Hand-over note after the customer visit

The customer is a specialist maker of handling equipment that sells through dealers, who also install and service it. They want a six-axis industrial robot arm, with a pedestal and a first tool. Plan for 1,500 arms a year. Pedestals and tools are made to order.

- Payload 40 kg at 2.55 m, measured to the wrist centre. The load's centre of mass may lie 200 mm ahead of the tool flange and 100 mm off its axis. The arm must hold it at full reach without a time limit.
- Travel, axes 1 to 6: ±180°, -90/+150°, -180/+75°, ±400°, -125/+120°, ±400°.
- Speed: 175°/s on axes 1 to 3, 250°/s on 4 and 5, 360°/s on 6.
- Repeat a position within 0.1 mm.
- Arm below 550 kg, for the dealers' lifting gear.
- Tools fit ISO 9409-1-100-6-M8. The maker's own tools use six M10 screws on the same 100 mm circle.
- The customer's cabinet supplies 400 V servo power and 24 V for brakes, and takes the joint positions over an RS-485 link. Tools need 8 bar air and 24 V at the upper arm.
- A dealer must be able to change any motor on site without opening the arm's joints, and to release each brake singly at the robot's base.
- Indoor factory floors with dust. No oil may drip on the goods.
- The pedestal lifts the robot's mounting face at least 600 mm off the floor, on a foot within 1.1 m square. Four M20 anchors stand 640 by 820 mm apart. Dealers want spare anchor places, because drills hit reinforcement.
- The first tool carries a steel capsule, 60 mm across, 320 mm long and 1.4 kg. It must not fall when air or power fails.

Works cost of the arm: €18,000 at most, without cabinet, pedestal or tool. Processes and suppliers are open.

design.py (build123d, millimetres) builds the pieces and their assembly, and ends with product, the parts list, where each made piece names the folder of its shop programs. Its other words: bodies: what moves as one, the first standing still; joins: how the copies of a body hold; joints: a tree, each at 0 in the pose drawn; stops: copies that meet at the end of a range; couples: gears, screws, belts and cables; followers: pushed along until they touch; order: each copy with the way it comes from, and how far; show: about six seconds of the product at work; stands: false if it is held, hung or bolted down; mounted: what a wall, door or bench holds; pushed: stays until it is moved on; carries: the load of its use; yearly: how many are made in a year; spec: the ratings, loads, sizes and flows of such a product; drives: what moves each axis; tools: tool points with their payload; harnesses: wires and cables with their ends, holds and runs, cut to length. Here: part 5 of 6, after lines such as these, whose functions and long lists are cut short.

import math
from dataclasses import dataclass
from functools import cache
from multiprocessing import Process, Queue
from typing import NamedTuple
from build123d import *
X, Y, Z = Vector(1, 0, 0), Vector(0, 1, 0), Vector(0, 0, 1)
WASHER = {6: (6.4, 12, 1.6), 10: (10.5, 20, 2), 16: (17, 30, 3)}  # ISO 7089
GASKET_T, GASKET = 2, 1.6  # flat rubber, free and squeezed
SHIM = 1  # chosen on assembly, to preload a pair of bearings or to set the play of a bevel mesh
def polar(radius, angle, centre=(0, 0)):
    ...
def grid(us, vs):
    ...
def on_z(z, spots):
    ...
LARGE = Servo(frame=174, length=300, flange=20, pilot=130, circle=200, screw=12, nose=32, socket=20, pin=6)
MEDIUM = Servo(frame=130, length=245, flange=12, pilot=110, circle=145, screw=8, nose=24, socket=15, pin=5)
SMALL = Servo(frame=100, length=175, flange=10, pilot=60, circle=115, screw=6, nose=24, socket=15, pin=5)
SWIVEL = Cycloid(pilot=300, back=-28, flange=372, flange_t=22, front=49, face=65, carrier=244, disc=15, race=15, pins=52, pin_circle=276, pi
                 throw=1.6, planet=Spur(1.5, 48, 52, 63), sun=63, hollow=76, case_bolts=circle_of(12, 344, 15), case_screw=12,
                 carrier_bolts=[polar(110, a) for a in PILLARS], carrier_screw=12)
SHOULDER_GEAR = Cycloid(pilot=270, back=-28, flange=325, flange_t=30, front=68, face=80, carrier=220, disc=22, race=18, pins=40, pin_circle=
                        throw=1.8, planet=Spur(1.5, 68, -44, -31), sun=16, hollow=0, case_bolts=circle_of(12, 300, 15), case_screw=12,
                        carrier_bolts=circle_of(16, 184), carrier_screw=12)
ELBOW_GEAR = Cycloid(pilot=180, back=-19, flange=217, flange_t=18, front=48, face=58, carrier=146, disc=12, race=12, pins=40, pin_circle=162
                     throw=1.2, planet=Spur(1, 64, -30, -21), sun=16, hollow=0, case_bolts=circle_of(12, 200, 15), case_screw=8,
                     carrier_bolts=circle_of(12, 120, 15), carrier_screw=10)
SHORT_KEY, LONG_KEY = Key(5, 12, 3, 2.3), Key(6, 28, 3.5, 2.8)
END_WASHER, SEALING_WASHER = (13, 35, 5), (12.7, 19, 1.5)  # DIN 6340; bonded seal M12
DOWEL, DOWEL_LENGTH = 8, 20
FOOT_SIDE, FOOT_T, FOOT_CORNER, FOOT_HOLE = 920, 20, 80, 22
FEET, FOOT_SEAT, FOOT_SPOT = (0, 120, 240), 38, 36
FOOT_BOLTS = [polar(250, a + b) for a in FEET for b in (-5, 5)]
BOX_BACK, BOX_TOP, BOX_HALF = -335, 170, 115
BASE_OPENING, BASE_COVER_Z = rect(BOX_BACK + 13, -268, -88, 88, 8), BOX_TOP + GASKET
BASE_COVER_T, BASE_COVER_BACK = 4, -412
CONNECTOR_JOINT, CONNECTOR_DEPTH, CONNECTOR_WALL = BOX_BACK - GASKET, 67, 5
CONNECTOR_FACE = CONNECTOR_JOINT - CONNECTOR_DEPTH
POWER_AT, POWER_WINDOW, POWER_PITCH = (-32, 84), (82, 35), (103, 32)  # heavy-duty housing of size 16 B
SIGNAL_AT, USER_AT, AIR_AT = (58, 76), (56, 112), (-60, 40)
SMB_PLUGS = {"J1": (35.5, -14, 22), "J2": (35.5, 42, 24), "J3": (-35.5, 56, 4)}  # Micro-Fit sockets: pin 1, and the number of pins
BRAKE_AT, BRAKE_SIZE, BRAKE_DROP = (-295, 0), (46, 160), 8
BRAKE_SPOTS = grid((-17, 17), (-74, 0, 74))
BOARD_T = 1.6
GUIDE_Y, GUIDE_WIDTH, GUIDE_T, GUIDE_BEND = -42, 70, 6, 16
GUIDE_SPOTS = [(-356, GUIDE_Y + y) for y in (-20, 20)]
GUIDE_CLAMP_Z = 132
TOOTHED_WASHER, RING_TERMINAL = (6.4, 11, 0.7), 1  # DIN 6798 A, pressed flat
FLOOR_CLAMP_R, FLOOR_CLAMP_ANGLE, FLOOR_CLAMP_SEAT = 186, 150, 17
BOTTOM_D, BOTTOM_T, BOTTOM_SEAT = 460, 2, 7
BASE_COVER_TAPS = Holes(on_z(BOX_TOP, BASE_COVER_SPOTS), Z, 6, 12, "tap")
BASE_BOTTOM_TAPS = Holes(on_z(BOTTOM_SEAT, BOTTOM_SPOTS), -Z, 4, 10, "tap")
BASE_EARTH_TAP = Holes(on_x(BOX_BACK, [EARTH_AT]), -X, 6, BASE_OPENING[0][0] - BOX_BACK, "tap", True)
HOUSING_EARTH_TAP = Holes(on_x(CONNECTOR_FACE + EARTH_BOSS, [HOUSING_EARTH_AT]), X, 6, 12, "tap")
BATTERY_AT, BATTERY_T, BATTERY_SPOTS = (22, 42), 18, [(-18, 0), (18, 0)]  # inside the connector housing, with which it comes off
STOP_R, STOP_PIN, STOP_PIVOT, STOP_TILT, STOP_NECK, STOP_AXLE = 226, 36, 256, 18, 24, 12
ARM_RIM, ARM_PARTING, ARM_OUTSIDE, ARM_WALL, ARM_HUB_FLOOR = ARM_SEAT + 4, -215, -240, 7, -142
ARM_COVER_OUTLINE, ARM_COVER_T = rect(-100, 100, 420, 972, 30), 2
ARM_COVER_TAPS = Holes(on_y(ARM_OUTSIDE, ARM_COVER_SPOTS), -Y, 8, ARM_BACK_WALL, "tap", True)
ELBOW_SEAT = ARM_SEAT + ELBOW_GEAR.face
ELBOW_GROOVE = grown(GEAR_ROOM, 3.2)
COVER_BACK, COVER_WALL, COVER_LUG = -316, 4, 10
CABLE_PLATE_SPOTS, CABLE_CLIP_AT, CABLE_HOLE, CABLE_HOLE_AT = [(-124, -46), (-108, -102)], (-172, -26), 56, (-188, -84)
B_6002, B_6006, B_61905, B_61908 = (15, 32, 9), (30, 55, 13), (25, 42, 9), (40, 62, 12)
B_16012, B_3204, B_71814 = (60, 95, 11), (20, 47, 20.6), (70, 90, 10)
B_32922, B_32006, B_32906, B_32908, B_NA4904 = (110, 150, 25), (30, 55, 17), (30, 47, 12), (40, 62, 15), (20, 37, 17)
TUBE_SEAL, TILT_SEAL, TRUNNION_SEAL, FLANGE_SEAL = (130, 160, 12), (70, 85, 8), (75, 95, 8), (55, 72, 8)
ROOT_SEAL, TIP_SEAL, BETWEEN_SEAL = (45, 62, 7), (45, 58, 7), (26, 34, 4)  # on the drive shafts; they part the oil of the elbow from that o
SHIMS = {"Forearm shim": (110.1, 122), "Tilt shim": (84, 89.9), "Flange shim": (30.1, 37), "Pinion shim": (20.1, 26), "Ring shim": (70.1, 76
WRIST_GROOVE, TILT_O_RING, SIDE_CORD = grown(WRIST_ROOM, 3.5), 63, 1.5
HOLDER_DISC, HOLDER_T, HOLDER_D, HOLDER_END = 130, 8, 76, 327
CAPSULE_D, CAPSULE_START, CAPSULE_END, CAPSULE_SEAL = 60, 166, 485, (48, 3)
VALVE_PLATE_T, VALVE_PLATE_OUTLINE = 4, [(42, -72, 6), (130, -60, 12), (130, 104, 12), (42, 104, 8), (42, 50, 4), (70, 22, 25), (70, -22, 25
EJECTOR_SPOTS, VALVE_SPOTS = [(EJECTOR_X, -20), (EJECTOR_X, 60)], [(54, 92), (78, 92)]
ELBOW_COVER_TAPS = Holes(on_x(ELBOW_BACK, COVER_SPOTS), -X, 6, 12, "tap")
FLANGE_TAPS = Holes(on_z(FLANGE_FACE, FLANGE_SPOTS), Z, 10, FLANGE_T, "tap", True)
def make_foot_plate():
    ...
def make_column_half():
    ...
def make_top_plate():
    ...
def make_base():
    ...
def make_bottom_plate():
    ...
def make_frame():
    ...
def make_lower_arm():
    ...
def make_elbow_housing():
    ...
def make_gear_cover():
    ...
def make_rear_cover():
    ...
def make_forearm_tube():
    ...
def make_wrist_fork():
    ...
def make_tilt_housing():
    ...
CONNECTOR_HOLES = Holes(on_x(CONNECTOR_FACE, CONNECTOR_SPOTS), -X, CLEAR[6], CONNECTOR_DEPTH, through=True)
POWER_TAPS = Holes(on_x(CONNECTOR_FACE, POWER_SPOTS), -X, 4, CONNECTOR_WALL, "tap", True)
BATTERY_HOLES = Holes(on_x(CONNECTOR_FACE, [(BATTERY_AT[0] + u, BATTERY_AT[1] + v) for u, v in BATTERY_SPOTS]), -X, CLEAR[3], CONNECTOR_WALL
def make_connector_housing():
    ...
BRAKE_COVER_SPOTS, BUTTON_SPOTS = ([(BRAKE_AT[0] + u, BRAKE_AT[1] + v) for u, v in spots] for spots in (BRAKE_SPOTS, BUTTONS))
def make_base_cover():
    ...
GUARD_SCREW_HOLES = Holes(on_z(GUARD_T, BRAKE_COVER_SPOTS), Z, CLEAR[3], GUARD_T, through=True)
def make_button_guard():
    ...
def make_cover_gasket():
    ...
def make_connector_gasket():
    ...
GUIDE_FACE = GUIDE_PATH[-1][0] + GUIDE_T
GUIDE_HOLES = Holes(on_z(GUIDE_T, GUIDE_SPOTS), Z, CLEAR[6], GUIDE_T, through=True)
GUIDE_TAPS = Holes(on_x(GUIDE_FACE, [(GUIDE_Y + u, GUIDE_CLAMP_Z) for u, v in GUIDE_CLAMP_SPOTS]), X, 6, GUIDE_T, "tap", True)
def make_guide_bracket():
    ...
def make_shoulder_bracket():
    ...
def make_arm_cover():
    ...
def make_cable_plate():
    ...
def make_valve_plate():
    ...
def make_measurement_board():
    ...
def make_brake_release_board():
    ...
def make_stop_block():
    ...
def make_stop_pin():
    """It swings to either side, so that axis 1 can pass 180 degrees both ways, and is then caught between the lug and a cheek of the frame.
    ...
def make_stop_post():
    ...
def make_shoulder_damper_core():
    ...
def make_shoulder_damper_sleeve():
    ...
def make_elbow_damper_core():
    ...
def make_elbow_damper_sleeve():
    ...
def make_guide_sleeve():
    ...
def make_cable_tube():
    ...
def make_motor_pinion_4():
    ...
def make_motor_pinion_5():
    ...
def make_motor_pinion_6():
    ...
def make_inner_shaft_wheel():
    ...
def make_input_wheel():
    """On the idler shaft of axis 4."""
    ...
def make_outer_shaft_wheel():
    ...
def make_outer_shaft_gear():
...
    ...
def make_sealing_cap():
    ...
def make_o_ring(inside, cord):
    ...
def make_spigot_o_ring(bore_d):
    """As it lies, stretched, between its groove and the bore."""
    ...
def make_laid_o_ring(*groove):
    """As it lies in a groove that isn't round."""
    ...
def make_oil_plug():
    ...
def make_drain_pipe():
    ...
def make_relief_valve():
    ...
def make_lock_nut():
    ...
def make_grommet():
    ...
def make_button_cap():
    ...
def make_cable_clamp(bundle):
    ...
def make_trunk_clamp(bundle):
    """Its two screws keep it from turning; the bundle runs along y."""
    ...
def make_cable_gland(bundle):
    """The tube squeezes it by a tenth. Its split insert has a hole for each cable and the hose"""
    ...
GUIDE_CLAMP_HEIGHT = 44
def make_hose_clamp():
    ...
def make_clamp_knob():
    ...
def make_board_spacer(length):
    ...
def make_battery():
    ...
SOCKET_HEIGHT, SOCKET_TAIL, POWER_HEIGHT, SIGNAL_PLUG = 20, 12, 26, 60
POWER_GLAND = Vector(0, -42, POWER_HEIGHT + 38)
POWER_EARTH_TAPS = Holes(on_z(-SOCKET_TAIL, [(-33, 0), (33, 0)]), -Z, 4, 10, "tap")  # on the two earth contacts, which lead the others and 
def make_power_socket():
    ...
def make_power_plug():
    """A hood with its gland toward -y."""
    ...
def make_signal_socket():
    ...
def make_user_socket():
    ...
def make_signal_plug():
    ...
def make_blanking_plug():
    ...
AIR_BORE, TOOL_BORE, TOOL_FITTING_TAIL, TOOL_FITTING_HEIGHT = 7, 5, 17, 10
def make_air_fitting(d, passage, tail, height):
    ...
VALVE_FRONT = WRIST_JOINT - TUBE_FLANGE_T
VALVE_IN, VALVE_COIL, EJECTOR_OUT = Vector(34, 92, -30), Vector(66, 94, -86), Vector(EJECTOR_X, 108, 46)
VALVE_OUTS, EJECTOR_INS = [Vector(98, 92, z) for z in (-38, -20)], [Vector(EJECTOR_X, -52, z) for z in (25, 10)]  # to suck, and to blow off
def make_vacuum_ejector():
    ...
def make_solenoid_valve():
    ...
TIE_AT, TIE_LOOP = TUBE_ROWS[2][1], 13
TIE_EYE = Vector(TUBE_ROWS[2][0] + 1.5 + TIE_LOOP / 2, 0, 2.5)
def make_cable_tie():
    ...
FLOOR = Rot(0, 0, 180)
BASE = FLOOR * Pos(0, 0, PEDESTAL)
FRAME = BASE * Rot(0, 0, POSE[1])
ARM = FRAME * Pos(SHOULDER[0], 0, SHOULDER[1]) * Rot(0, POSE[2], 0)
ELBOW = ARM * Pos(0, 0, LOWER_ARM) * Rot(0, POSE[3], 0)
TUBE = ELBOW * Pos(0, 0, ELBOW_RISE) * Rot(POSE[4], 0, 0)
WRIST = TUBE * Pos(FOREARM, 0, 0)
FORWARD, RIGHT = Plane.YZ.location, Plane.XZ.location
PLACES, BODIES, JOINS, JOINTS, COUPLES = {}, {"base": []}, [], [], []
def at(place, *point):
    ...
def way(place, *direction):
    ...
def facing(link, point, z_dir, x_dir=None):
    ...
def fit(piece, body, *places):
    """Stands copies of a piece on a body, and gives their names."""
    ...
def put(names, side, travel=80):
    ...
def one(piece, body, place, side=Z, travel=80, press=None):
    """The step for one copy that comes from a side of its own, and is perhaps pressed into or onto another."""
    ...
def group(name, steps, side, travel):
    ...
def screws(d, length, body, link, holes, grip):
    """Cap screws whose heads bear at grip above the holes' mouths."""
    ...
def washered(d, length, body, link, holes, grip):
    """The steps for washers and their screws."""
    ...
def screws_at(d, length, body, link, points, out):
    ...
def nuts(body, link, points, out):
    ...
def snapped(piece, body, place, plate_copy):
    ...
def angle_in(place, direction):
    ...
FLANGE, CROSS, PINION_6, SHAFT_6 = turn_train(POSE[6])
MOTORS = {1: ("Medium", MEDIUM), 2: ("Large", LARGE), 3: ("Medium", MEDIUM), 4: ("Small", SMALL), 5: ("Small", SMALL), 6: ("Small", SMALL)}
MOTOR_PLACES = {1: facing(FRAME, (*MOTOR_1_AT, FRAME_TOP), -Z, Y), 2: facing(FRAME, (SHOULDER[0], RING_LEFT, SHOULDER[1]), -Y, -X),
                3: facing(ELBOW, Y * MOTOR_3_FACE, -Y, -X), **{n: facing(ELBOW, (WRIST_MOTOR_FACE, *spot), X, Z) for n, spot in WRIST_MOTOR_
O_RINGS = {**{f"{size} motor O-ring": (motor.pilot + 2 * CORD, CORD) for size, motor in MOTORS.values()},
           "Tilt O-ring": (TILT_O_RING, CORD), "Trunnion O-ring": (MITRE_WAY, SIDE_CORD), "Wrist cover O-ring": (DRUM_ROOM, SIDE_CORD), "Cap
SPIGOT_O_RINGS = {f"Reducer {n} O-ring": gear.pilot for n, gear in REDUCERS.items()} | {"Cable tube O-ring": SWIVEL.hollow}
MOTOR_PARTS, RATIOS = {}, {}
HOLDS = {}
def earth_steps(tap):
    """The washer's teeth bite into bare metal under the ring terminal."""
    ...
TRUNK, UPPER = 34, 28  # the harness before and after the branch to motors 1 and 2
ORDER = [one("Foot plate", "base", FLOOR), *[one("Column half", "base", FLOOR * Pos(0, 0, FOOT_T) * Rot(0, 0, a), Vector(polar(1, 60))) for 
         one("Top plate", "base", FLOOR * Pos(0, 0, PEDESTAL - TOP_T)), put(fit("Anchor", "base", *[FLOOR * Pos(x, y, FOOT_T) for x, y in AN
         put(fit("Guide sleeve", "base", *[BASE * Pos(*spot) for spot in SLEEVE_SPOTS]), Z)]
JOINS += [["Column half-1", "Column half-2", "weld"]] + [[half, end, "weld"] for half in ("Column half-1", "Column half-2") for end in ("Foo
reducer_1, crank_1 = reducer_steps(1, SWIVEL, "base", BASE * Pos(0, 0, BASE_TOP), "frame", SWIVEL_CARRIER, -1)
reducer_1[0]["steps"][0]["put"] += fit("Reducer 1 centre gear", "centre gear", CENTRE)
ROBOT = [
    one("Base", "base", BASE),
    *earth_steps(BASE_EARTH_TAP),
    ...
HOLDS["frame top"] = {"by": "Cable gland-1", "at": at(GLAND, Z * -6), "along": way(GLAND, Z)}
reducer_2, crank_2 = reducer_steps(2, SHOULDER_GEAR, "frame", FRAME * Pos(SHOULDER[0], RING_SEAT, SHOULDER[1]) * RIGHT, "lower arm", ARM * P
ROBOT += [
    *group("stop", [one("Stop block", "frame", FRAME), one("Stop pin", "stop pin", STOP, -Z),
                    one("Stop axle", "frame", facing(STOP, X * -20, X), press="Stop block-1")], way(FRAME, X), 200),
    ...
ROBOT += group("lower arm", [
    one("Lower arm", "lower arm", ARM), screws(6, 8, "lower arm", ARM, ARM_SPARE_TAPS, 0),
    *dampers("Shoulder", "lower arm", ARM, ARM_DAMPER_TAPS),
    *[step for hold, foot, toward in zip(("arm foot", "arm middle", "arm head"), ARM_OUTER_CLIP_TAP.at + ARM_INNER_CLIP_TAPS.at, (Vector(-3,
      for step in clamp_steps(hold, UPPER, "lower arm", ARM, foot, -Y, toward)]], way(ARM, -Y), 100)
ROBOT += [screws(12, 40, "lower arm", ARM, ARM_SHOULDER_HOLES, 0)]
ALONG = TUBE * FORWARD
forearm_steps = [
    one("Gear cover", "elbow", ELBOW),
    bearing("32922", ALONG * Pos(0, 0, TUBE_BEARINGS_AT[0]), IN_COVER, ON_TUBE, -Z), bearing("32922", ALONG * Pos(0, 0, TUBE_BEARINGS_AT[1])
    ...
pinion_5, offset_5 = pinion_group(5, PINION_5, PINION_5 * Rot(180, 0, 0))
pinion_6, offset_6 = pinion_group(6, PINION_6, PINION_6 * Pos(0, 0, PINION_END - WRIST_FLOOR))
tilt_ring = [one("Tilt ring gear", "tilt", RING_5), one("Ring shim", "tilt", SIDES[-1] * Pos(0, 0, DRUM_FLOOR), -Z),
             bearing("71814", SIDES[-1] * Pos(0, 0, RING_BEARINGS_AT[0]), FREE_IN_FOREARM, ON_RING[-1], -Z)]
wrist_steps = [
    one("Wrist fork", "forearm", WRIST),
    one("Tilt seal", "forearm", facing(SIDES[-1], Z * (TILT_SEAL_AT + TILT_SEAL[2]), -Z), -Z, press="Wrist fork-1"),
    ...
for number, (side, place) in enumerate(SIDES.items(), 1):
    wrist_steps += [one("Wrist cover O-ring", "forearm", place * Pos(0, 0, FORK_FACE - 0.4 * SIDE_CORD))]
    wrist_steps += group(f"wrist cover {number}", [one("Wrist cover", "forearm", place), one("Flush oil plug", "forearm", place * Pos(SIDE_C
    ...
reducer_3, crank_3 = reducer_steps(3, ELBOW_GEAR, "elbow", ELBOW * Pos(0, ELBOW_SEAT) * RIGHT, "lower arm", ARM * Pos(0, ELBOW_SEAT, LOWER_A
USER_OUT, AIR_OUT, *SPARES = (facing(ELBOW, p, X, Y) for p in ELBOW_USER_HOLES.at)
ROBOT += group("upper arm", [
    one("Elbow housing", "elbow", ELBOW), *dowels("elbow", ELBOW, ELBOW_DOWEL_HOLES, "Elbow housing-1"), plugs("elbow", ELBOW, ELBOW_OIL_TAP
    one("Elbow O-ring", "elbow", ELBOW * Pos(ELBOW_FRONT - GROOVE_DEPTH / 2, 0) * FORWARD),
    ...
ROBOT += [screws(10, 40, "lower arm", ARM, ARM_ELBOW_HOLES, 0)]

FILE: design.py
# ---- connectors, covers and tool, which follow the harness
BRAKE_BOARD = BASE * Pos(*BRAKE_AT, BASE_COVER_Z - BRAKE_DROP - BOARD_T)
GUIDE = BASE * Pos(0, 0, BASE_COVER_Z + BASE_COVER_T)
POWER, SIGNAL, USER, AIR = (facing(BASE, (CONNECTOR_FACE, *spot), -X, -Y) for spot in (POWER_AT, SIGNAL_AT, USER_AT, AIR_AT))
BATTERY = facing(BASE, (CONNECTOR_FACE + CONNECTOR_WALL, *BATTERY_AT), X, Y)
VALVES, TIE, TOOL_PORT = WRIST * Pos(VALVE_FRONT, 0) * FORWARD, ALONG * Pos(0, 0, TIE_AT) * Rot(0, 0, 130), facing(FLANGE, HOLDER_PORT.at[0], -Y)
SQUEEZE = (GASKET_T - GASKET) / 2
socket_earth = screws(4, 10, "base", POWER, POWER_EARTH_TAPS, RING_TERMINAL)
ROBOT += [
    one("Bottom plate", "base", BASE * Pos(0, 0, BOTTOM_SEAT - BOTTOM_T), -Z), screws(4, 10, "base", BASE, BASE_BOTTOM_TAPS, BOTTOM_T),
    one("Connector gasket", "base", BASE * Pos(CONNECTOR_JOINT - SQUEEZE, 0) * FORWARD, -Z),
    *group("connector housing", [one("Connector housing", "base", BASE), one("Power socket", "base", POWER), screws(4, 10, "base", BASE, POWER_TAPS, 4),
                                 socket_earth, *earth_steps(HOUSING_EARTH_TAP),
                                 one("Signal socket", "base", SIGNAL), one("User socket", "base", USER), one("Air fitting", "base", AIR),
                                 one("Battery", "base", BATTERY), screws(3, 10, "base", BASE, BATTERY_HOLES, 0)], way(BASE, -X), 80),
    screws(6, 80, "base", BASE, CONNECTOR_HOLES, 0), one("Cover gasket", "base", BASE * Pos(0, 0, BOX_TOP - SQUEEZE), travel=20),
    *group("base cover", [
        one("Brake release board", "base", BRAKE_BOARD),
        put(fit("Board spacer 8", "base", *[BRAKE_BOARD * Pos(u, v, BOARD_T) for u, v in BRAKE_SPOTS]), Z), screws_at(3, 5, "base", BRAKE_BOARD, on_z(0, BRAKE_SPOTS), -Z),
        one("Base cover", "base", BASE * Pos(0, 0, BASE_COVER_Z)),
        *[snapped("Button cap", "base", BASE * Pos(*spot, BASE_COVER_Z), "Base cover-1") for spot in BUTTON_SPOTS],
        one("Button guard", "base", GUIDE), screws(3, 12, "base", GUIDE, GUARD_SCREW_HOLES, 0),
        one("Guide bracket", "base", GUIDE), screws(6, 20, "base", GUIDE, GUIDE_HOLES, 0), nuts("base", BASE, on_z(BASE_COVER_Z, GUIDE_SPOTS), -Z)], Z, 60),
    screws(6, 16, "base", BASE, BASE_COVER_TAPS, GASKET + BASE_COVER_T),
    one("Hose clamp", "base", GUIDE * Pos(GUIDE_FACE, GUIDE_Y, GUIDE_CLAMP_Z) * FORWARD), screws(6, 50, "base", GUIDE, GUIDE_TAPS, GUIDE_CLAMP_HEIGHT),
    one("Power plug", "base", POWER * Pos(0, 0, POWER_HEIGHT), press="Power socket-1"),
    one("Signal plug", "base", SIGNAL * Pos(0, 0, SOCKET_HEIGHT), press="Signal socket-1"),
    one("Arm cover", "lower arm", ARM * Pos(0, ARM_OUTSIDE) * RIGHT), screws(8, 12, "lower arm", ARM, ARM_COVER_TAPS, ARM_COVER_T),
    one("Rear cover", "elbow", ELBOW, -X, 400), *washered(6, 16, "elbow", ELBOW, ELBOW_COVER_TAPS, COVER_WALL),
    one("Vacuum ejector", "forearm", VALVES, X), screws_at(4, 10, "forearm", VALVES, on_z(-VALVE_PLATE_T, EJECTOR_SPOTS), -Z),
    one("Solenoid valve", "forearm", VALVES, Y), screws_at(4, 10, "forearm", VALVES, on_z(0, VALVE_SPOTS), Z),
    {"put": fit("Cable tie", "forearm", TIE), "in_place": "tied"},
    one("Capsule holder", "flange", FLANGE), *washered(10, 25, "flange", FLANGE, FLANGE_TAPS, HOLDER_T),
    one("Tool fitting", "flange", TOOL_PORT),
    one("Capsule seal", "flange", FLANGE * Pos(0, 0, CAPSULE_START - 0.4 * CAPSULE_SEAL[1]), travel=170), one("Capsule", "flange", FLANGE, travel=180)]
JOINS += [["Cable tie-1", "Forearm tube-1", "tie"]]

# ---- the robot goes onto its pedestal
ORDER += group("robot", ROBOT, Z, 100)
ORDER += [{"put": fit(piece, "base", *[BASE * Pos(x, y, FOOT_SEAT + z) for x, y in FOOT_BOLTS[2 * k:2 * k + 2]]), "path": [Z * 72, way(BASE, polar(400, angle))]}
          for k, angle in enumerate(FEET) for piece, z in (("Foot washer", 0), ("Foot bolt", 3))]


# ================================================================ Wiring
class Feed(NamedTuple):
    """A motor's power cable, and the amps of its phases and its brake."""
    mm2: float
    d: float
    amps: float
    brake: float


MOTOR_CABLES = {"Large": Feed(4, 11, 14, 0.7), "Medium": Feed(1.5, 7.5, 7, 0.5), "Small": Feed(0.5, 6, 2.5, 0.3)}
RESOLVER_PLUGS, LINK_NETS, BRAKE_SUPPLY_NETS = {"J1": (1, 2, 3), "J2": (4, 5, 6)}, ["+24V", "GND", "A", "B"], ["+24V", "RELEASE", "GND", "GND"]
COLOURS = ["white", "brown", "green", "yellow", "grey", "pink"]
MOTOR_ENDS = ("motor", "brake", "resolver")


def resolver_pins(n):
    """The plug of an axis, and its pins and nets: three twisted pairs, each across the two rows, and the drain of their screen."""
    ref, axes = next(plug for plug in RESOLVER_PLUGS.items() if n in plug[1])
    row, k = SMB_PLUGS[ref][2] // 2, axes.index(n)
    pairs = {3 * k + column + shift: f"{winding}{n}{leg}" for column, winding in enumerate(("EXC", "SIN", "COS"), 1) for shift, leg in ((0, "P"), (row, "N"))}
    return ref, pairs | {(row - 1, row, 2 * row)[k]: "GND"}


def end(on, by, place, point, out, row=Y, **words):
    return {"on": on, "by": by, "at": at(place, point), "out": way(place, out), "row": way(place, row), **words}


def led(place, *points):
    return [at(place, p) for p in points]


def tied(*via):
    return {"via": list(via), "cover": "ties"}


def breakout(place, point, along):
    return {"at": at(place, point), "along": way(place, along)}


# every branch ends in a plug or in crimped contacts, which are clicked into the power socket's insert once the harness is in;
# the motors' screens are clamped in the metal shells of their plugs and of that socket
POWER_PINS = {str(k): at(POWER, *p, -SOCKET_TAIL) for k, p in enumerate(grid([7 * (k - 3.5) for k in range(8)], (-10.5, -3.5, 3.5, 10.5)), 1)}
ARM_ENDS = {"power": end("Power socket-1", "ferrule", POWER, Z * -SOCKET_TAIL, -Z, X, pins=POWER_PINS),
            "brakes": {"board": "Brake release board-1", "ref": "J2"}, "brake supply": {"board": "Brake release board-1", "ref": "J1"},
            **{ref: {"board": "Measurement board-1", "ref": ref} for ref in RESOLVER_PLUGS},
            "user": end("User socket-2", "M12 4", USER, Z * -SOCKET_TAIL, -Z),
            "user out": end("User socket-1", "M12 4", USER_OUT, Z * -SOCKET_TAIL, -Z),
            "air": end("Air fitting-2", "fitting", AIR, Z * -SOCKET_TAIL, -Z), "air out": end("Air fitting-1", "fitting", AIR_OUT, Z * -SOCKET_TAIL, -Z)}
ARM_CABLES = [{"kind": "red PU hose 13x9.5", "d": 13, "from": "air", "to": "air out"},
              {"kind": "4x0.25 robot cable", "d": 4.6, "from": "user", "to": "user out",
               "cores": [[f"USER{pin}", str(pin), str(pin), COLOURS[pin - 1], 1] for pin in (1, 2, 3, 4)]}]
for n, (size, motor) in MOTORS.items():
    feed, small = MOTOR_CABLES[size], motor is SMALL
    ref, pins = resolver_pins(n)
    for name, plug, (mouth, out, _) in zip(MOTOR_ENDS, ("M17 4" if small else "M23 6", "M8 3", "M12 8"), motor_sockets(motor)):
        ARM_ENDS[f"{name} {n}"] = end(MOTOR_PARTS[n]["cap" if small else "housing"], plug, MOTOR_PLACES[n], mouth, out, keyed="numbered sleeves and stepped lengths",
                                      **({"exit": way(ELBOW, -Z)} if small else {}))
    ARM_CABLES += [
        {"kind": f"4x{feed.mm2} screened robot cable 600 V", "d": feed.d, "from": "power", "to": f"motor {n}",
         "cores": [[f"{phase}{n}", str(4 * n - 4 + pin), str(pin), colour, feed.amps * (pin < 4)]
                   for pin, (phase, colour) in enumerate((("U", "brown"), ("V", "black"), ("W", "grey"), ("PE", "green-yellow")), 1)]},
        {"kind": "2x0.34 robot cable", "d": 4, "from": "brakes", "to": f"brake {n}",
         "cores": [[f"BRK{n}", str(n), "1", "red", feed.brake], ["GND", str(n + 6), "3", "blue", feed.brake]]},
        {"kind": "3x2x0.14 screened robot cable", "d": 5, "from": ref, "to": f"resolver {n}",
         "cores": [[net, str(pin), str(k), colour, 0.02] for k, ((pin, net), colour) in enumerate(zip(pins.items(), COLOURS + ["drain"]), 1)]}]

HOLDS.update({"shoulder fork": breakout(FRAME, (-14, 112, 398), (-0.3, 1, 0)), "elbow fork": breakout(ELBOW, (-190, 5, -92), (0, 1, 0)),
              "wrist motors": breakout(ELBOW, (-175, 62, 20), (0.2, 0.1, 1))})
BRANCHES = {1: ("shoulder fork", 335, 175, 140), 2: ("shoulder fork", 260, 190, 160), 3: ("elbow fork", 215, 200, 200),
            4: ("wrist motors", 235, 235, 225), 5: ("wrist motors", 245, 265, 270), 6: ("wrist motors", 120, 125, 120)}  # lengths to the three plugs
COIL_TURN = 360 + (angle_in(BASE, HOLDS["base"]["at"] - BASE.position) - angle_in(BASE, HOLDS["carrier"]["at"] - BASE.position)) % 360
COIL = [(170, 32), (150, 26), (138, 26), (130, 26), (124, 26), (120, 26), (118, 26), (116, 28), (116, 36), (116, 48), (114, 62)]  # radius and height, in even steps
ARM_RUNS = [
    tied("power", 300, *led(BASE, (-270, -5, 88)), "base"), ["J1", 205, "base"], ["J2", 135, *led(BASE, (-212, 38, 72)), "base"],
    tied("brakes", 220, *led(BASE, (-240, 20, 85)), "base"), ["user", 260, *led(BASE, (-300, 45, 90), (-225, 30, 70)), "base"],
    ["air", 316, *led(BASE, (-295, -40, 52), (-236, -2, 52)), "base"], ["power", 160, "brake supply"],
    # the coil in the base takes up axis 1 by bending alone; from the carrier on, the harness turns with the frame, up its hollow and round its back
    {"via": ["base", 1270, *led(BASE, *[(*polar(r, FLOOR_CLAMP_ANGLE - COIL_TURN * k / (len(COIL) + 1)), z) for k, (r, z) in enumerate(COIL, 1)]), "carrier"],
     "cover": "sleeve"},
    tied("carrier", 320, *led(FRAME, (0, 0, 145)), "frame top"), ["frame top", 165, "shoulder fork"],
    tied("shoulder fork", 655, *led(FRAME, (-70, 170, 388), (-165, 160, 350), (-235, 105, 290), (-250, 20, 255), (-225, -80, 260), (-170, -150, 272)),
         "frame rear", 185, "frame side"),
    # a loop round axis 2, up the lower arm, and a loop round axis 3
    tied("frame side", 560, *led(FRAME, (135, -245, 320), (233, -266, 406), (302, -272, 493), (329, -272, 562)), "arm foot", 405, "arm middle", 210, "arm head"),
    tied("arm head", 700, *led(ARM, (0, -140, 910)), *led(ELBOW, (-60, -118, -110), (-120, -105, 0), (-175, -100, 75), (-235, -95, 20)), "elbow"),
    ["elbow", 128, *led(ELBOW, (CABLE_HOLE_AT[0], ELBOW_SEAT, CABLE_HOLE_AT[1])), "elbow fork"], tied("elbow fork", 135, "wrist motors"),
    ["elbow fork", 335, *led(ELBOW, (-100, 30, -88), (50, 22, -80)), "air out"], ["elbow fork", 297, *led(ELBOW, (-100, 60, -88)), "user out"],
    *[[fork, length, f"{name} {n}"] for n, (fork, *lengths) in BRANCHES.items() for name, length in zip(MOTOR_ENDS, lengths)]]

# the valve's hose and lead hang in loops under the elbow, which axis 4 takes up
TO_TIE = [(275, 40, -42), (345, 20, 31), (400, -35, 90), (450, -76, 170)]
DRESS = {
    "name": "Valve supply",
    "ends": {"air": end("Air fitting-1", "fitting", AIR_OUT, Z * SOCKET_HEIGHT, Z), "plug": end("User socket-1", "M12 4", USER_OUT, Z * SOCKET_HEIGHT, Z),
             "inlet": end("Solenoid valve-1", "fitting", VALVES, VALVE_IN, -X), "coil": end("Solenoid valve-1", "lead", VALVES, VALVE_COIL, -Z, pitch=2)},
    "holds": {"tie": {"by": "Cable tie-1", "at": at(TIE, TIE_EYE), "along": way(TIE, Z)},
              "tape": {"by": "tape", "on": "Forearm tube-1", "at": at(TUBE, 900, *polar(60, 140)), "along": way(TUBE, X)}},
    "runs": [["air", 990, *led(ELBOW, (225, 22, -72), (294, 20, -92), (311, 20, -143), (263, 22, -189), (200, 28, -185), (205, 36, -125), *TO_TIE), "tie"],
             ["plug", 990, *led(ELBOW, *[(u, 58 + k, v) for k in range(13) for u, v in [polar(28, 30 - 75 * k, (185, -118))]], *TO_TIE), "tie"],
             {"via": ["tie", 380, "tape"], "cover": "grey spiral"}, ["tape", 195, "inlet"], ["tape", 170, "coil"]],
    "cables": [{"kind": "white PU hose 8x5", "d": 8, "from": "air", "to": "inlet"},
               {"kind": "3x0.34 robot cable", "d": 4.5, "from": "plug", "to": "coil",
                "cores": [[f"USER{pin}", str(pin), str(pin), colour, 0.1] for pin, colour in enumerate(("brown", "white", "blue"), 1)]}]}


def single(name, kind, d, first, last, length, points, **words):
    """A harness of one hose or ready-made cable."""
    return {"name": name, "ends": {"a": first, "b": last}, "runs": [["a", length, *points, "b"]], "cables": [{"kind": kind, "d": d, "from": "a", "to": "b", **words}]}


def to_cabinet(name, kind, d, first, x, length, points, **words):
    """From the base down to the floor, where it goes on behind the pedestal."""
    last = {"by": "open", "at": at(FLOOR, x, -FOOT_SIDE / 2, d / 2), "out": way(FLOOR, Y)}
    return single(name, kind, d, first, last, length, led(BASE, *points) + led(FLOOR, (x, -250, d)), **words)


HARNESSES = [
    {"name": "Arm", "after": "Screw M10x40-1", "ends": ARM_ENDS, "holds": HOLDS, "runs": ARM_RUNS, "cables": ARM_CABLES,
     "wires": [[net, f"power.{24 + pin}", f"brake supply.{pin}", "AWG20 " + colour, 2.6]
               for pin, (net, colour) in enumerate(zip(BRAKE_SUPPLY_NETS, ("red", "orange", "blue", "blue")), 1)]},
    *[{"name": name, "after": "Screw M10x40-1", "runs": [["socket", length, "screw"]], "wires": [["PE", "socket.1", "screw.1", "4 mm2 green-yellow"]],
       "ends": {"socket": end(socket_earth["put"][k], "ring M4", POWER, POWER_EARTH_TAPS.at[k], first, -Z),
                "screw": end(f"Earth screw-{k + 1}", "ring M6", BASE, tap.at[0] + tap.out * TOOTHED_WASHER[2], last, tap.out)}}
      for k, (name, tap, length, first, last) in enumerate((("Base earth", BASE_EARTH_TAP, 170, -X, Y), ("Housing earth", HOUSING_EARTH_TAP, 76, Y, -Y)))],
    {"name": "Wake", "after": "Screw M10x40-1", "runs": [{"via": ["buttons", 220, "board"], "cover": "twisted"}],
     "ends": {"buttons": {"board": "Brake release board-1", "ref": "J3", "keyed": "alike at both ends, so it works either way round"},
              "board": {"board": "Measurement board-1", "ref": "J6"}},
     "wires": [["WAKE", "buttons.1", "board.1", "AWG24 white", 0.01], ["RETURN>GND", "buttons.2", "board.2", "AWG24 black", 0.01]]},
    {"name": "Link", "after": "Screw M10x40-1", "runs": [{"via": ["socket", 150, "board"], "cover": "twisted"}],
     "ends": {"socket": end("Signal socket-1", "lead", SIGNAL, Z * -SOCKET_TAIL, -Z, pitch=3),
              "board": {"board": "Measurement board-1", "ref": "J3", "out": way(BASE, -X)}},
     "wires": [[net, f"socket.{pin}", f"board.{pin}", "AWG24 " + COLOURS[pin], 0.3] for pin, net in enumerate(LINK_NETS, 1)]},
    {"name": "Battery", "after": "Screw M10x40-1", "runs": [["pack", 140, "board"]],
     "ends": {"pack": end("Battery-1", "lead", BATTERY, Z * BATTERY_T, Z, X, pitch=2.5), "board": {"board": "Measurement board-1", "ref": "J4"}},
     "wires": [["BAT", "pack.1", "board.1", "AWG24 red", 0.5], ["GND", "pack.2", "board.2", "AWG24 black", 0.5]]},
    DRESS,
    *[single(name, "black PU hose 6x4", 6, end("Solenoid valve-1", "fitting", VALVES, outlet, X), end("Vacuum ejector-1", "fitting", VALVES, inlet, -Y, X),
             length, led(WRIST, *points))
      for name, outlet, inlet, length, points in zip(("Ejector hose", "Blow-off hose"), VALVE_OUTS, EJECTOR_INS, (310, 270), (
          [(-246, 134, 75), (-256, 134, 10), (-238, 124, -62), (-195, 118, -88)], [(-222, 138, 75), (-234, 142, 10), (-228, 140, -55), (-205, 126, -78)]))],
    single("Vacuum hose", "white PU hose 8x5", 8, end("Vacuum ejector-1", "fitting", VALVES, EJECTOR_OUT, Z),
           end("Tool fitting-1", "fitting", TOOL_PORT, Z * TOOL_FITTING_HEIGHT, Z),
           790, led(WRIST, (-20, 170, 150), (79, 220, 140), (137, 240, 90), (167, 225, 20), (170, 165, -60), (145, 70, -135))),
    to_cabinet("Power floor cable", "grey power cable", 24, end("Power socket-1", "heavy-duty", POWER, POWER_GLAND, -Y, X, drawn="Power plug-1", amps=16), -520,
               1060, [(-485, -32, -100), (-487, -32, -256), (-506, -32, -420), (-535, -40, -560)], amps=MOTOR_CABLES["Large"].amps),
    to_cabinet("Signal floor cable", "grey signal cable", 11, end("Signal socket-1", "M23 6", SIGNAL, Z * (SOCKET_HEIGHT + SIGNAL_PLUG), Z, drawn="Signal plug-1"), -555,
               1150, [(-540, 58, 55), (-577, 58, -12), (-585, 58, -174), (-582, 58, -335), (-560, 45, -513), (-555, -40, -640)], amps=0.3),
    to_cabinet("Air supply", "white PU hose 8x5", 8, end("Air fitting-2", "fitting", AIR, Z * SOCKET_HEIGHT, Z), -480,
               1050, [(-452, -72, 25), (-450, -80, -20), (-415, -70, -109), (-432, -60, -294), (-455, -65, -420), (-475, -120, -630)])]

SLOW_PIECES = [(make_lower_arm, make_elbow_housing, make_rear_cover),
               (make_base, make_gear_cover, make_forearm_wheel, make_input_wheel, make_outer_shaft_wheel, make_inner_shaft_wheel),
               (make_frame, make_wrist_fork, make_tilt_ring_gear, make_turn_ring_gear)]


def build_into(queues):
    for make, queue in queues.items():
        queue.put(make())


def build_ahead():
    """Builds each row of the slow pieces on a core of its own; their functions then hand over the result."""
    for row in SLOW_PIECES:
        queues = {make: Queue() for make in row}
        Process(target=build_into, args=(queues,), daemon=True).start()
        globals().update({make.__name__: queue.get for make, queue in queues.items()})


if __name__ == "__main__":
    build_ahead()
    assembly = Compound(children=[
        PLACES["Foot plate"][0] * make_foot_plate(),  # Foot plate-1

        *[place * make_column_half() for place in PLACES["Column half"]],  # Column half
        PLACES["Top plate"][0] * make_top_plate(),  # Top plate-1
        *[place * make_anchor() for place in PLACES["Anchor"]],  # Anchor
        *[place * make_guide_sleeve() for place in PLACES["Guide sleeve"]],  # Guide sleeve
        PLACES["Reducer 1 case"][0] * make_reducer_case(SWIVEL),  # Reducer 1 case-1
        PLACES["Reducer 1 carrier"][0] * make_reducer_carrier(SWIVEL),  # Reducer 1 carrier-1
        *[place * make_main_bearing(SWIVEL) for place in PLACES["Reducer 1 main bearing"]],  # Reducer 1 main bearing
        *[place * make_shaft_seal((SWIVEL.carrier, SWIVEL.pin_circle, 6)) for place in PLACES["Reducer 1 seal"]],  # Reducer 1 seal
        *[place * make_crankshaft(SWIVEL) for place in PLACES["Reducer 1 crankshaft"]],  # Reducer 1 crankshaft
        *[place * make_cycloid_disc(SWIVEL) for place in PLACES["Reducer 1 cycloid disc"]],  # Reducer 1 cycloid disc
        *[place * make_spigot_o_ring(SPIGOT_O_RINGS["Reducer 1 O-ring"]) for place in PLACES["Reducer 1 O-ring"]],  # Reducer 1 O-ring
        PLACES["Reducer 1 centre gear"][0] * make_centre_gear(),  # Reducer 1 centre gear-1
        PLACES["Base"][0] * make_base(),  # Base-1
        *[place * make_cap_screw(6, 12) for place in PLACES["Earth screw"]],  # Earth screw
        *[place * make_washer(*TOOTHED_WASHER) for place in PLACES["Toothed washer"]],  # Toothed washer
        PLACES["Bottom plate"][0] * make_bottom_plate(),  # Bottom plate-1
        PLACES["Drain pipe"][0] * make_drain_pipe(),  # Drain pipe-1
        PLACES["Measurement board"][0] * make_measurement_board(),  # Measurement board-1
        *[place * make_board_spacer(10) for place in PLACES["Board spacer 10"]],  # Board spacer 10
        *[place * make_cap_screw(3, 5) for place in PLACES["Screw M3x5"]],  # Screw M3x5
        *[place * make_cap_screw(3, 12) for place in PLACES["Screw M3x12"]],  # Screw M3x12
        *[place * make_trunk_clamp(TRUNK) for place in PLACES["Cable clamp 34"]],  # Cable clamp 34
        *[place * make_cap_screw(6, 12) for place in PLACES["Screw M6x12"]],  # Screw M6x12
        *[place * make_cap_screw(12, 45) for place in PLACES["Screw M12x45"]],  # Screw M12x45
        PLACES["Frame"][0] * make_frame(),  # Frame-1
        PLACES["Cable tube"][0] * make_cable_tube(),  # Cable tube-1
        PLACES["Cable tube O-ring"][0] * make_spigot_o_ring(SPIGOT_O_RINGS["Cable tube O-ring"]),  # Cable tube O-ring-1
        *[place * make_washer(*SEALING_WASHER) for place in PLACES["Sealing washer"]],  # Sealing washer
        *[place * make_cap_screw(12, 110) for place in PLACES["Screw M12x110"]],  # Screw M12x110
        *[place * make_washer(*WASHER[16]) for place in PLACES["Foot washer"]],  # Foot washer
        *[place * make_foot_bolt() for place in PLACES["Foot bolt"]],  # Foot bolt
        PLACES["Reducer 2 case"][0] * make_reducer_case(SHOULDER_GEAR),  # Reducer 2 case-1
        PLACES["Reducer 2 carrier"][0] * make_reducer_carrier(SHOULDER_GEAR),  # Reducer 2 carrier-1
        *[place * make_main_bearing(SHOULDER_GEAR) for place in PLACES["Reducer 2 main bearing"]],  # Reducer 2 main bearing
        PLACES["Reducer 2 seal"][0] * make_shaft_seal((SHOULDER_GEAR.carrier, SHOULDER_GEAR.pin_circle, 6)),  # Reducer 2 seal-1
        *[place * make_crankshaft(SHOULDER_GEAR) for place in PLACES["Reducer 2 crankshaft"]],  # Reducer 2 crankshaft
        *[place * make_cycloid_disc(SHOULDER_GEAR) for place in PLACES["Reducer 2 cycloid disc"]],  # Reducer 2 cycloid disc
        PLACES["Reducer 2 O-ring"][0] * make_spigot_o_ring(SPIGOT_O_RINGS["Reducer 2 O-ring"]),  # Reducer 2 O-ring-1
        PLACES["Stop block"][0] * make_stop_block(),  # Stop block-1
        PLACES["Stop pin"][0] * make_stop_pin(),  # Stop pin-1
        PLACES["Stop axle"][0] * make_dowel(STOP_AXLE, 40),  # Stop axle-1
        *[place * make_cap_screw(8, 45) for place in PLACES["Screw M8x45"]],  # Screw M8x45
        PLACES["Stop post"][0] * make_stop_post(),  # Stop post-1
        PLACES["Shoulder bracket"][0] * make_shoulder_bracket(),  # Shoulder bracket-1
        *[place * make_cap_screw(6, 16) for place in PLACES["Screw M6x16"]],  # Screw M6x16
        *[place * make_clamp_knob() for place in PLACES["Clamp knob"]],  # Clamp knob
        *[place * make_oil_plug() for place in PLACES["Oil plug"]],  # Oil plug
        PLACES["Relief valve"][0] * make_relief_valve(),  # Relief valve-1
        PLACES["Cable gland"][0] * make_cable_gland(TRUNK),  # Cable gland-1
        *[place * make_cable_clamp(28) for place in PLACES["Cable clamp 28"]],  # Cable clamp 28
        *[place * make_motor_housing(MEDIUM) for place in PLACES["Medium motor housing"]],  # Medium motor housing
        *[place * make_motor_cap(MEDIUM) for place in PLACES["Medium motor cap"]],  # Medium motor cap
        *[place * make_motor_stator(MEDIUM) for place in PLACES["Medium motor stator"]],  # Medium motor stator
        *[place * make_motor_brake(MEDIUM) for place in PLACES["Medium motor brake"]],  # Medium motor brake
        *[place * make_motor_resolver(MEDIUM) for place in PLACES["Medium motor resolver"]],  # Medium motor resolver
        *[place * make_motor_rotor(MEDIUM) for place in PLACES["Medium motor rotor"]],  # Medium motor rotor
        *[place * make_motor_bearing(MEDIUM) for place in PLACES["Medium motor bearing"]],  # Medium motor bearing
        PLACES["Reducer 1 input gear"][0] * make_input_gear(1),  # Reducer 1 input gear-1
        PLACES["Bearing 6006 cage"][0] * make_cage(B_6006),  # Bearing 6006 cage-1
        PLACES["Bearing 6006 inner ring"][0] * make_inner_ring(B_6006),  # Bearing 6006 inner ring-1
        PLACES["Bearing 6006 outer ring"][0] * make_outer_ring(B_6006),  # Bearing 6006 outer ring-1
        *[place * make_o_ring(*O_RINGS["Medium motor O-ring"]) for place in PLACES["Medium motor O-ring"]],  # Medium motor O-ring
        *[place * make_spring_pin(MEDIUM) for place in PLACES["Cross pin 5x24"]],  # Cross pin 5x24
        *[place * make_cap_screw(8, 25) for place in PLACES["Screw M8x25"]],  # Screw M8x25
        *[place * make_cap_screw(12, 50) for place in PLACES["Screw M12x50"]],  # Screw M12x50
        PLACES["Large motor housing"][0] * make_motor_housing(LARGE),  # Large motor housing-1
        PLACES["Large motor cap"][0] * make_motor_cap(LARGE),  # Large motor cap-1
        PLACES["Large motor stator"][0] * make_motor_stator(LARGE),  # Large motor stator-1
        PLACES["Large motor brake"][0] * make_motor_brake(LARGE),  # Large motor brake-1
        PLACES["Large motor resolver"][0] * make_motor_resolver(LARGE),  # Large motor resolver-1
        PLACES["Large motor rotor"][0] * make_motor_rotor(LARGE),  # Large motor rotor-1
        *[place * make_motor_bearing(LARGE) for place in PLACES["Large motor bearing"]],  # Large motor bearing
        PLACES["Reducer 2 input gear"][0] * make_input_gear(2),  # Reducer 2 input gear-1
        PLACES["Large motor O-ring"][0] * make_o_ring(*O_RINGS["Large motor O-ring"]),  # Large motor O-ring-1
        PLACES["Cross pin 6x32"][0] * make_spring_pin(LARGE),  # Cross pin 6x32-1
        *[place * make_cap_screw(12, 40) for place in PLACES["Screw M12x40"]],  # Screw M12x40
        PLACES["Lower arm"][0] * make_lower_arm(),  # Lower arm-1
        *[place * make_shoulder_damper_core() for place in PLACES["Shoulder damper core"]],  # Shoulder damper core
        *[place * make_shoulder_damper_sleeve() for place in PLACES["Shoulder damper sleeve"]],  # Shoulder damper sleeve
        *[place * make_cap_screw(12, 55) for place in PLACES["Screw M12x55"]],  # Screw M12x55
        *[place * make_cap_screw(6, 8) for place in PLACES["Screw M6x8"]],  # Screw M6x8
        PLACES["Gear cover"][0] * make_gear_cover(),  # Gear cover-1
        *[place * make_outer_ring(B_6002) for place in PLACES["Bearing 6002 outer ring"]],  # Bearing 6002 outer ring
        *[place * make_inner_ring(B_6002) for place in PLACES["Bearing 6002 inner ring"]],  # Bearing 6002 inner ring
        *[place * make_cage(B_6002) for place in PLACES["Bearing 6002 cage"]],  # Bearing 6002 cage
        *[place * make_outer_ring(B_32922) for place in PLACES["Bearing 32922 outer ring"]],  # Bearing 32922 outer ring
        *[place * make_inner_ring(B_32922) for place in PLACES["Bearing 32922 inner ring"]],  # Bearing 32922 inner ring
        *[place * make_cage(B_32922) for place in PLACES["Bearing 32922 cage"]],  # Bearing 32922 cage
        PLACES["Forearm seal"][0] * make_shaft_seal(TUBE_SEAL),  # Forearm seal-1
        PLACES["Forearm tube"][0] * make_forearm_tube(),  # Forearm tube-1
        PLACES["Root seal"][0] * make_shaft_seal(ROOT_SEAL),  # Root seal-1
        PLACES["Forearm shim"][0] * make_washer(*SHIMS["Forearm shim"], SHIM),  # Forearm shim-1
        PLACES["Forearm wheel"][0] * make_forearm_wheel(),  # Forearm wheel-1
        *[place * make_cap_screw(8, 35) for place in PLACES["Screw M8x35"]],  # Screw M8x35
        *[place * make_outer_ring(B_61908) for place in PLACES["Bearing 61908 outer ring"]],  # Bearing 61908 outer ring
        *[place * make_inner_ring(B_61908) for place in PLACES["Bearing 61908 inner ring"]],  # Bearing 61908 inner ring
        *[place * make_cage(B_61908) for place in PLACES["Bearing 61908 cage"]],  # Bearing 61908 cage
        PLACES["Outer drive shaft"][0] * make_outer_drive_shaft(),  # Outer drive shaft-1
        PLACES["Tip seal"][0] * make_shaft_seal(TIP_SEAL),  # Tip seal-1
        *[place * make_key(SHORT_KEY) for place in PLACES["Key 5x12"]],  # Key 5x12
        PLACES["Input wheel"][0] * make_input_wheel(),  # Input wheel-1
        PLACES["Outer shaft wheel"][0] * make_outer_shaft_wheel(),  # Outer shaft wheel-1
        PLACES["Outer shaft gear"][0] * make_outer_shaft_gear(),  # Outer shaft gear-1
        *[place * make_bevel_pinion() for place in PLACES["Bevel pinion"]],  # Bevel pinion
        *[place * make_bearing_spacer() for place in PLACES["Bearing spacer"]],  # Bearing spacer
        *[place * make_bearing_sleeve() for place in PLACES["Bearing sleeve"]],  # Bearing sleeve
        *[place * make_washer(*SHIMS["Pinion shim"], SHIM) for place in PLACES["Pinion shim"]],  # Pinion shim
        *[place * make_outer_ring(B_NA4904) for place in PLACES["Bearing NA4904 outer ring"]],  # Bearing NA4904 outer ring
        *[place * make_inner_ring(B_NA4904) for place in PLACES["Bearing NA4904 inner ring"]],  # Bearing NA4904 inner ring
        *[place * make_cage(B_NA4904) for place in PLACES["Bearing NA4904 cage"]],  # Bearing NA4904 cage
        *[place * make_outer_ring(B_3204) for place in PLACES["Bearing 3204 outer ring"]],  # Bearing 3204 outer ring
        *[place * make_inner_ring(B_3204) for place in PLACES["Bearing 3204 inner ring"]],  # Bearing 3204 inner ring
        *[place * make_cage(B_3204) for place in PLACES["Bearing 3204 cage"]],  # Bearing 3204 cage
        *[place * make_key(LONG_KEY) for place in PLACES["Key 6x28"]],  # Key 6x28
        *[place * make_offset_gear() for place in PLACES["Offset gear"]],  # Offset gear
        PLACES["Wrist fork"][0] * make_wrist_fork(),  # Wrist fork-1
        PLACES["Tilt seal"][0] * make_shaft_seal(TILT_SEAL),  # Tilt seal-1
        *[place * make_outer_ring(B_71814) for place in PLACES["Bearing 71814 outer ring"]],  # Bearing 71814 outer ring
        *[place * make_inner_ring(B_71814) for place in PLACES["Bearing 71814 inner ring"]],  # Bearing 71814 inner ring
        *[place * make_cage(B_71814) for place in PLACES["Bearing 71814 cage"]],  # Bearing 71814 cage
        PLACES["Bearing retainer"][0] * make_bearing_retainer(),  # Bearing retainer-1
        *[place * make_cap_screw(5, 12) for place in PLACES["Screw M5x12"]],  # Screw M5x12
        PLACES["Tilt housing"][0] * make_tilt_housing(),  # Tilt housing-1
        PLACES["Bearing 32006 outer ring"][0] * make_outer_ring(B_32006),  # Bearing 32006 outer ring-1
        PLACES["Bearing 32006 inner ring"][0] * make_inner_ring(B_32006),  # Bearing 32006 inner ring-1
        PLACES["Bearing 32006 cage"][0] * make_cage(B_32006),  # Bearing 32006 cage-1
        PLACES["Bearing 32908 outer ring"][0] * make_outer_ring(B_32908),  # Bearing 32908 outer ring-1
        PLACES["Bearing 32908 inner ring"][0] * make_inner_ring(B_32908),  # Bearing 32908 inner ring-1
        PLACES["Bearing 32908 cage"][0] * make_cage(B_32908),  # Bearing 32908 cage-1
        PLACES["Flange seal"][0] * make_shaft_seal(FLANGE_SEAL),  # Flange seal-1
        PLACES["Tool flange"][0] * make_tool_flange(),  # Tool flange-1
        PLACES["Flange shim"][0] * make_washer(*SHIMS["Flange shim"], SHIM),  # Flange shim-1
        PLACES["Flange mitre gear"][0] * make_flange_mitre_gear(),  # Flange mitre gear-1
        *[place * make_washer(*END_WASHER) for place in PLACES["End washer"]],  # End washer
        *[place * make_cap_screw(12, 20) for place in PLACES["Screw M12x20"]],  # Screw M12x20
        PLACES["Sealing cap"][0] * make_sealing_cap(),  # Sealing cap-1
        PLACES["Tilt O-ring"][0] * make_o_ring(*O_RINGS["Tilt O-ring"]),  # Tilt O-ring-1
        PLACES["Tilt ring gear"][0] * make_tilt_ring_gear(),  # Tilt ring gear-1
        *[place * make_cap_screw(8, 50) for place in PLACES["Screw M8x50"]],  # Screw M8x50
        PLACES["Ring shim"][0] * make_washer(*SHIMS["Ring shim"], SHIM),  # Ring shim-1
        PLACES["Tilt trunnion"][0] * make_tilt_trunnion(),  # Tilt trunnion-1
        PLACES["Bearing 32906 outer ring"][0] * make_outer_ring(B_32906),  # Bearing 32906 outer ring-1
        PLACES["Bearing 32906 inner ring"][0] * make_inner_ring(B_32906),  # Bearing 32906 inner ring-1
        PLACES["Bearing 32906 cage"][0] * make_cage(B_32906),  # Bearing 32906 cage-1
        *[place * make_washer(*SHIMS["Cross shim"], SHIM) for place in PLACES["Cross shim"]],  # Cross shim
        PLACES["Trunnion O-ring"][0] * make_o_ring(*O_RINGS["Trunnion O-ring"]),  # Trunnion O-ring-1
        *[place * make_cap_screw(4, 12) for place in PLACES["Screw M4x12"]],  # Screw M4x12
        PLACES["Trunnion seal"][0] * make_shaft_seal(TRUNNION_SEAL),  # Trunnion seal-1
        PLACES["Bearing 16012 outer ring"][0] * make_outer_ring(B_16012),  # Bearing 16012 outer ring-1
        PLACES["Bearing 16012 inner ring"][0] * make_inner_ring(B_16012),  # Bearing 16012 inner ring-1
        PLACES["Bearing 16012 cage"][0] * make_cage(B_16012),  # Bearing 16012 cage-1
        PLACES["Cross mitre gear"][0] * make_cross_mitre_gear(),  # Cross mitre gear-1
        PLACES["Turn ring gear"][0] * make_turn_ring_gear(),  # Turn ring gear-1
        *[place * make_o_ring(*O_RINGS["Wrist cover O-ring"]) for place in PLACES["Wrist cover O-ring"]],  # Wrist cover O-ring
        *[place * make_wrist_cover() for place in PLACES["Wrist cover"]],  # Wrist cover
        *[place * make_oil_plug() for place in PLACES["Flush oil plug"]],  # Flush oil plug
        *[place * make_washer(*SHIMS["Tilt shim"], SHIM) for place in PLACES["Tilt shim"]],  # Tilt shim
        *[place * make_cap_screw(5, 16) for place in PLACES["Screw M5x16"]],  # Screw M5x16
        PLACES["Reducer 3 case"][0] * make_reducer_case(ELBOW_GEAR),  # Reducer 3 case-1
        PLACES["Reducer 3 carrier"][0] * make_reducer_carrier(ELBOW_GEAR),  # Reducer 3 carrier-1
        *[place * make_main_bearing(ELBOW_GEAR) for place in PLACES["Reducer 3 main bearing"]],  # Reducer 3 main bearing
        PLACES["Reducer 3 seal"][0] * make_shaft_seal((ELBOW_GEAR.carrier, ELBOW_GEAR.pin_circle, 6)),  # Reducer 3 seal-1
        *[place * make_crankshaft(ELBOW_GEAR) for place in PLACES["Reducer 3 crankshaft"]],  # Reducer 3 crankshaft
        *[place * make_cycloid_disc(ELBOW_GEAR) for place in PLACES["Reducer 3 cycloid disc"]],  # Reducer 3 cycloid disc
        PLACES["Reducer 3 O-ring"][0] * make_spigot_o_ring(SPIGOT_O_RINGS["Reducer 3 O-ring"]),  # Reducer 3 O-ring-1
        PLACES["Elbow housing"][0] * make_elbow_housing(),  # Elbow housing-1
        *[place * make_dowel(DOWEL, DOWEL_LENGTH) for place in PLACES["Dowel"]],  # Dowel
        *[place * make_diamond_pin() for place in PLACES["Diamond pin"]],  # Diamond pin
        *[place * make_motor_housing(SMALL) for place in PLACES["Small motor housing"]],  # Small motor housing
        *[place * make_motor_cap(SMALL) for place in PLACES["Small motor cap"]],  # Small motor cap
        *[place * make_motor_stator(SMALL) for place in PLACES["Small motor stator"]],  # Small motor stator
        *[place * make_motor_brake(SMALL) for place in PLACES["Small motor brake"]],  # Small motor brake
        *[place * make_motor_resolver(SMALL) for place in PLACES["Small motor resolver"]],  # Small motor resolver
        *[place * make_motor_rotor(SMALL) for place in PLACES["Small motor rotor"]],  # Small motor rotor
        *[place * make_motor_bearing(SMALL) for place in PLACES["Small motor bearing"]],  # Small motor bearing
        PLACES["Motor pinion 5"][0] * make_motor_pinion_5(),  # Motor pinion 5-1
        *[place * make_o_ring(*O_RINGS["Small motor O-ring"]) for place in PLACES["Small motor O-ring"]],  # Small motor O-ring
        *[place * make_cap_screw(6, 20) for place in PLACES["Screw M6x20"]],  # Screw M6x20
        PLACES["Inner drive shaft"][0] * make_inner_drive_shaft(),  # Inner drive shaft-1
        PLACES["Inner shaft wheel"][0] * make_inner_shaft_wheel(),  # Inner shaft wheel-1
        *[place * make_cage(B_61905) for place in PLACES["Bearing 61905 cage"]],  # Bearing 61905 cage
        *[place * make_inner_ring(B_61905) for place in PLACES["Bearing 61905 inner ring"]],  # Bearing 61905 inner ring
        *[place * make_outer_ring(B_61905) for place in PLACES["Bearing 61905 outer ring"]],  # Bearing 61905 outer ring
        PLACES["Idler shaft"][0] * make_idler_shaft(),  # Idler shaft-1
        PLACES["Elbow O-ring"][0] * make_laid_o_ring(*ELBOW_GROOVE),  # Elbow O-ring-1
        *[place * make_cap_screw(10, 35) for place in PLACES["Screw M10x35"]],  # Screw M10x35
        PLACES["Motor pinion 4"][0] * make_motor_pinion_4(),  # Motor pinion 4-1
        PLACES["Motor pinion 6"][0] * make_motor_pinion_6(),  # Motor pinion 6-1
        PLACES["Inner shaft seal"][0] * make_shaft_seal(BETWEEN_SEAL),  # Inner shaft seal-1
        PLACES["Inner shaft gear"][0] * make_inner_shaft_gear(),  # Inner shaft gear-1
        PLACES["Wrist O-ring"][0] * make_laid_o_ring(*WRIST_GROOVE),  # Wrist O-ring-1
        PLACES["Valve plate"][0] * make_valve_plate(),  # Valve plate-1
        PLACES["Reducer 3 input gear"][0] * make_input_gear(3),  # Reducer 3 input gear-1
        *[place * make_elbow_damper_core() for place in PLACES["Elbow damper core"]],  # Elbow damper core
        *[place * make_elbow_damper_sleeve() for place in PLACES["Elbow damper sleeve"]],  # Elbow damper sleeve
        PLACES["Cable plate"][0] * make_cable_plate(),  # Cable plate-1
        *[place * make_lock_nut() for place in PLACES["Lock nut"]],  # Lock nut
        PLACES["Grommet"][0] * make_grommet(),  # Grommet-1
        *[place * make_user_socket() for place in PLACES["User socket"]],  # User socket
        *[place * make_air_fitting(16, AIR_BORE, SOCKET_TAIL, SOCKET_HEIGHT) for place in PLACES["Air fitting"]],  # Air fitting
        *[place * make_blanking_plug() for place in PLACES["Blanking plug"]],  # Blanking plug
        *[place * make_cap_screw(10, 40) for place in PLACES["Screw M10x40"]],  # Screw M10x40
        PLACES["Connector housing"][0] * make_connector_housing(),  # Connector housing-1
        PLACES["Power socket"][0] * make_power_socket(),  # Power socket-1
        *[place * make_cap_screw(4, 10) for place in PLACES["Screw M4x10"]],  # Screw M4x10
        PLACES["Signal socket"][0] * make_signal_socket(),  # Signal socket-1
        PLACES["Battery"][0] * make_battery(),  # Battery-1
        *[place * make_cap_screw(3, 10) for place in PLACES["Screw M3x10"]],  # Screw M3x10
        *[place * make_cap_screw(6, 80) for place in PLACES["Screw M6x80"]],  # Screw M6x80
        PLACES["Connector gasket"][0] * make_connector_gasket(),  # Connector gasket-1
        PLACES["Cover gasket"][0] * make_cover_gasket(),  # Cover gasket-1
        PLACES["Brake release board"][0] * make_brake_release_board(),  # Brake release board-1
        *[place * make_board_spacer(8) for place in PLACES["Board spacer 8"]],  # Board spacer 8
        PLACES["Base cover"][0] * make_base_cover(),  # Base cover-1
        *[place * make_button_cap() for place in PLACES["Button cap"]],  # Button cap
        PLACES["Button guard"][0] * make_button_guard(),  # Button guard-1
        PLACES["Guide bracket"][0] * make_guide_bracket(),  # Guide bracket-1
        PLACES["Hose clamp"][0] * make_hose_clamp(),  # Hose clamp-1
        *[place * make_cap_screw(6, 50) for place in PLACES["Screw M6x50"]],  # Screw M6x50
        PLACES["Power plug"][0] * make_power_plug(),  # Power plug-1
        PLACES["Signal plug"][0] * make_signal_plug(),  # Signal plug-1
        PLACES["Arm cover"][0] * make_arm_cover(),  # Arm cover-1
        *[place * make_cap_screw(8, 12) for place in PLACES["Screw M8x12"]],  # Screw M8x12
        PLACES["Rear cover"][0] * make_rear_cover(),  # Rear cover-1
        *[place * make_washer(*WASHER[6]) for place in PLACES["Washer M6"]],  # Washer M6
        PLACES["Vacuum ejector"][0] * make_vacuum_ejector(),  # Vacuum ejector-1
        PLACES["Solenoid valve"][0] * make_solenoid_valve(),  # Solenoid valve-1
        PLACES["Cable tie"][0] * make_cable_tie(),  # Cable tie-1
        PLACES["Capsule holder"][0] * make_capsule_holder(),  # Capsule holder-1
        *[place * make_washer(*WASHER[10]) for place in PLACES["Washer M10"]],  # Washer M10
        *[place * make_cap_screw(10, 25) for place in PLACES["Screw M10x25"]],  # Screw M10x25
        PLACES["Tool fitting"][0] * make_air_fitting(8, TOOL_BORE, TOOL_FITTING_TAIL, TOOL_FITTING_HEIGHT),  # Tool fitting-1
        PLACES["Capsule seal"][0] * make_o_ring(*O_RINGS["Capsule seal"]),  # Capsule seal-1
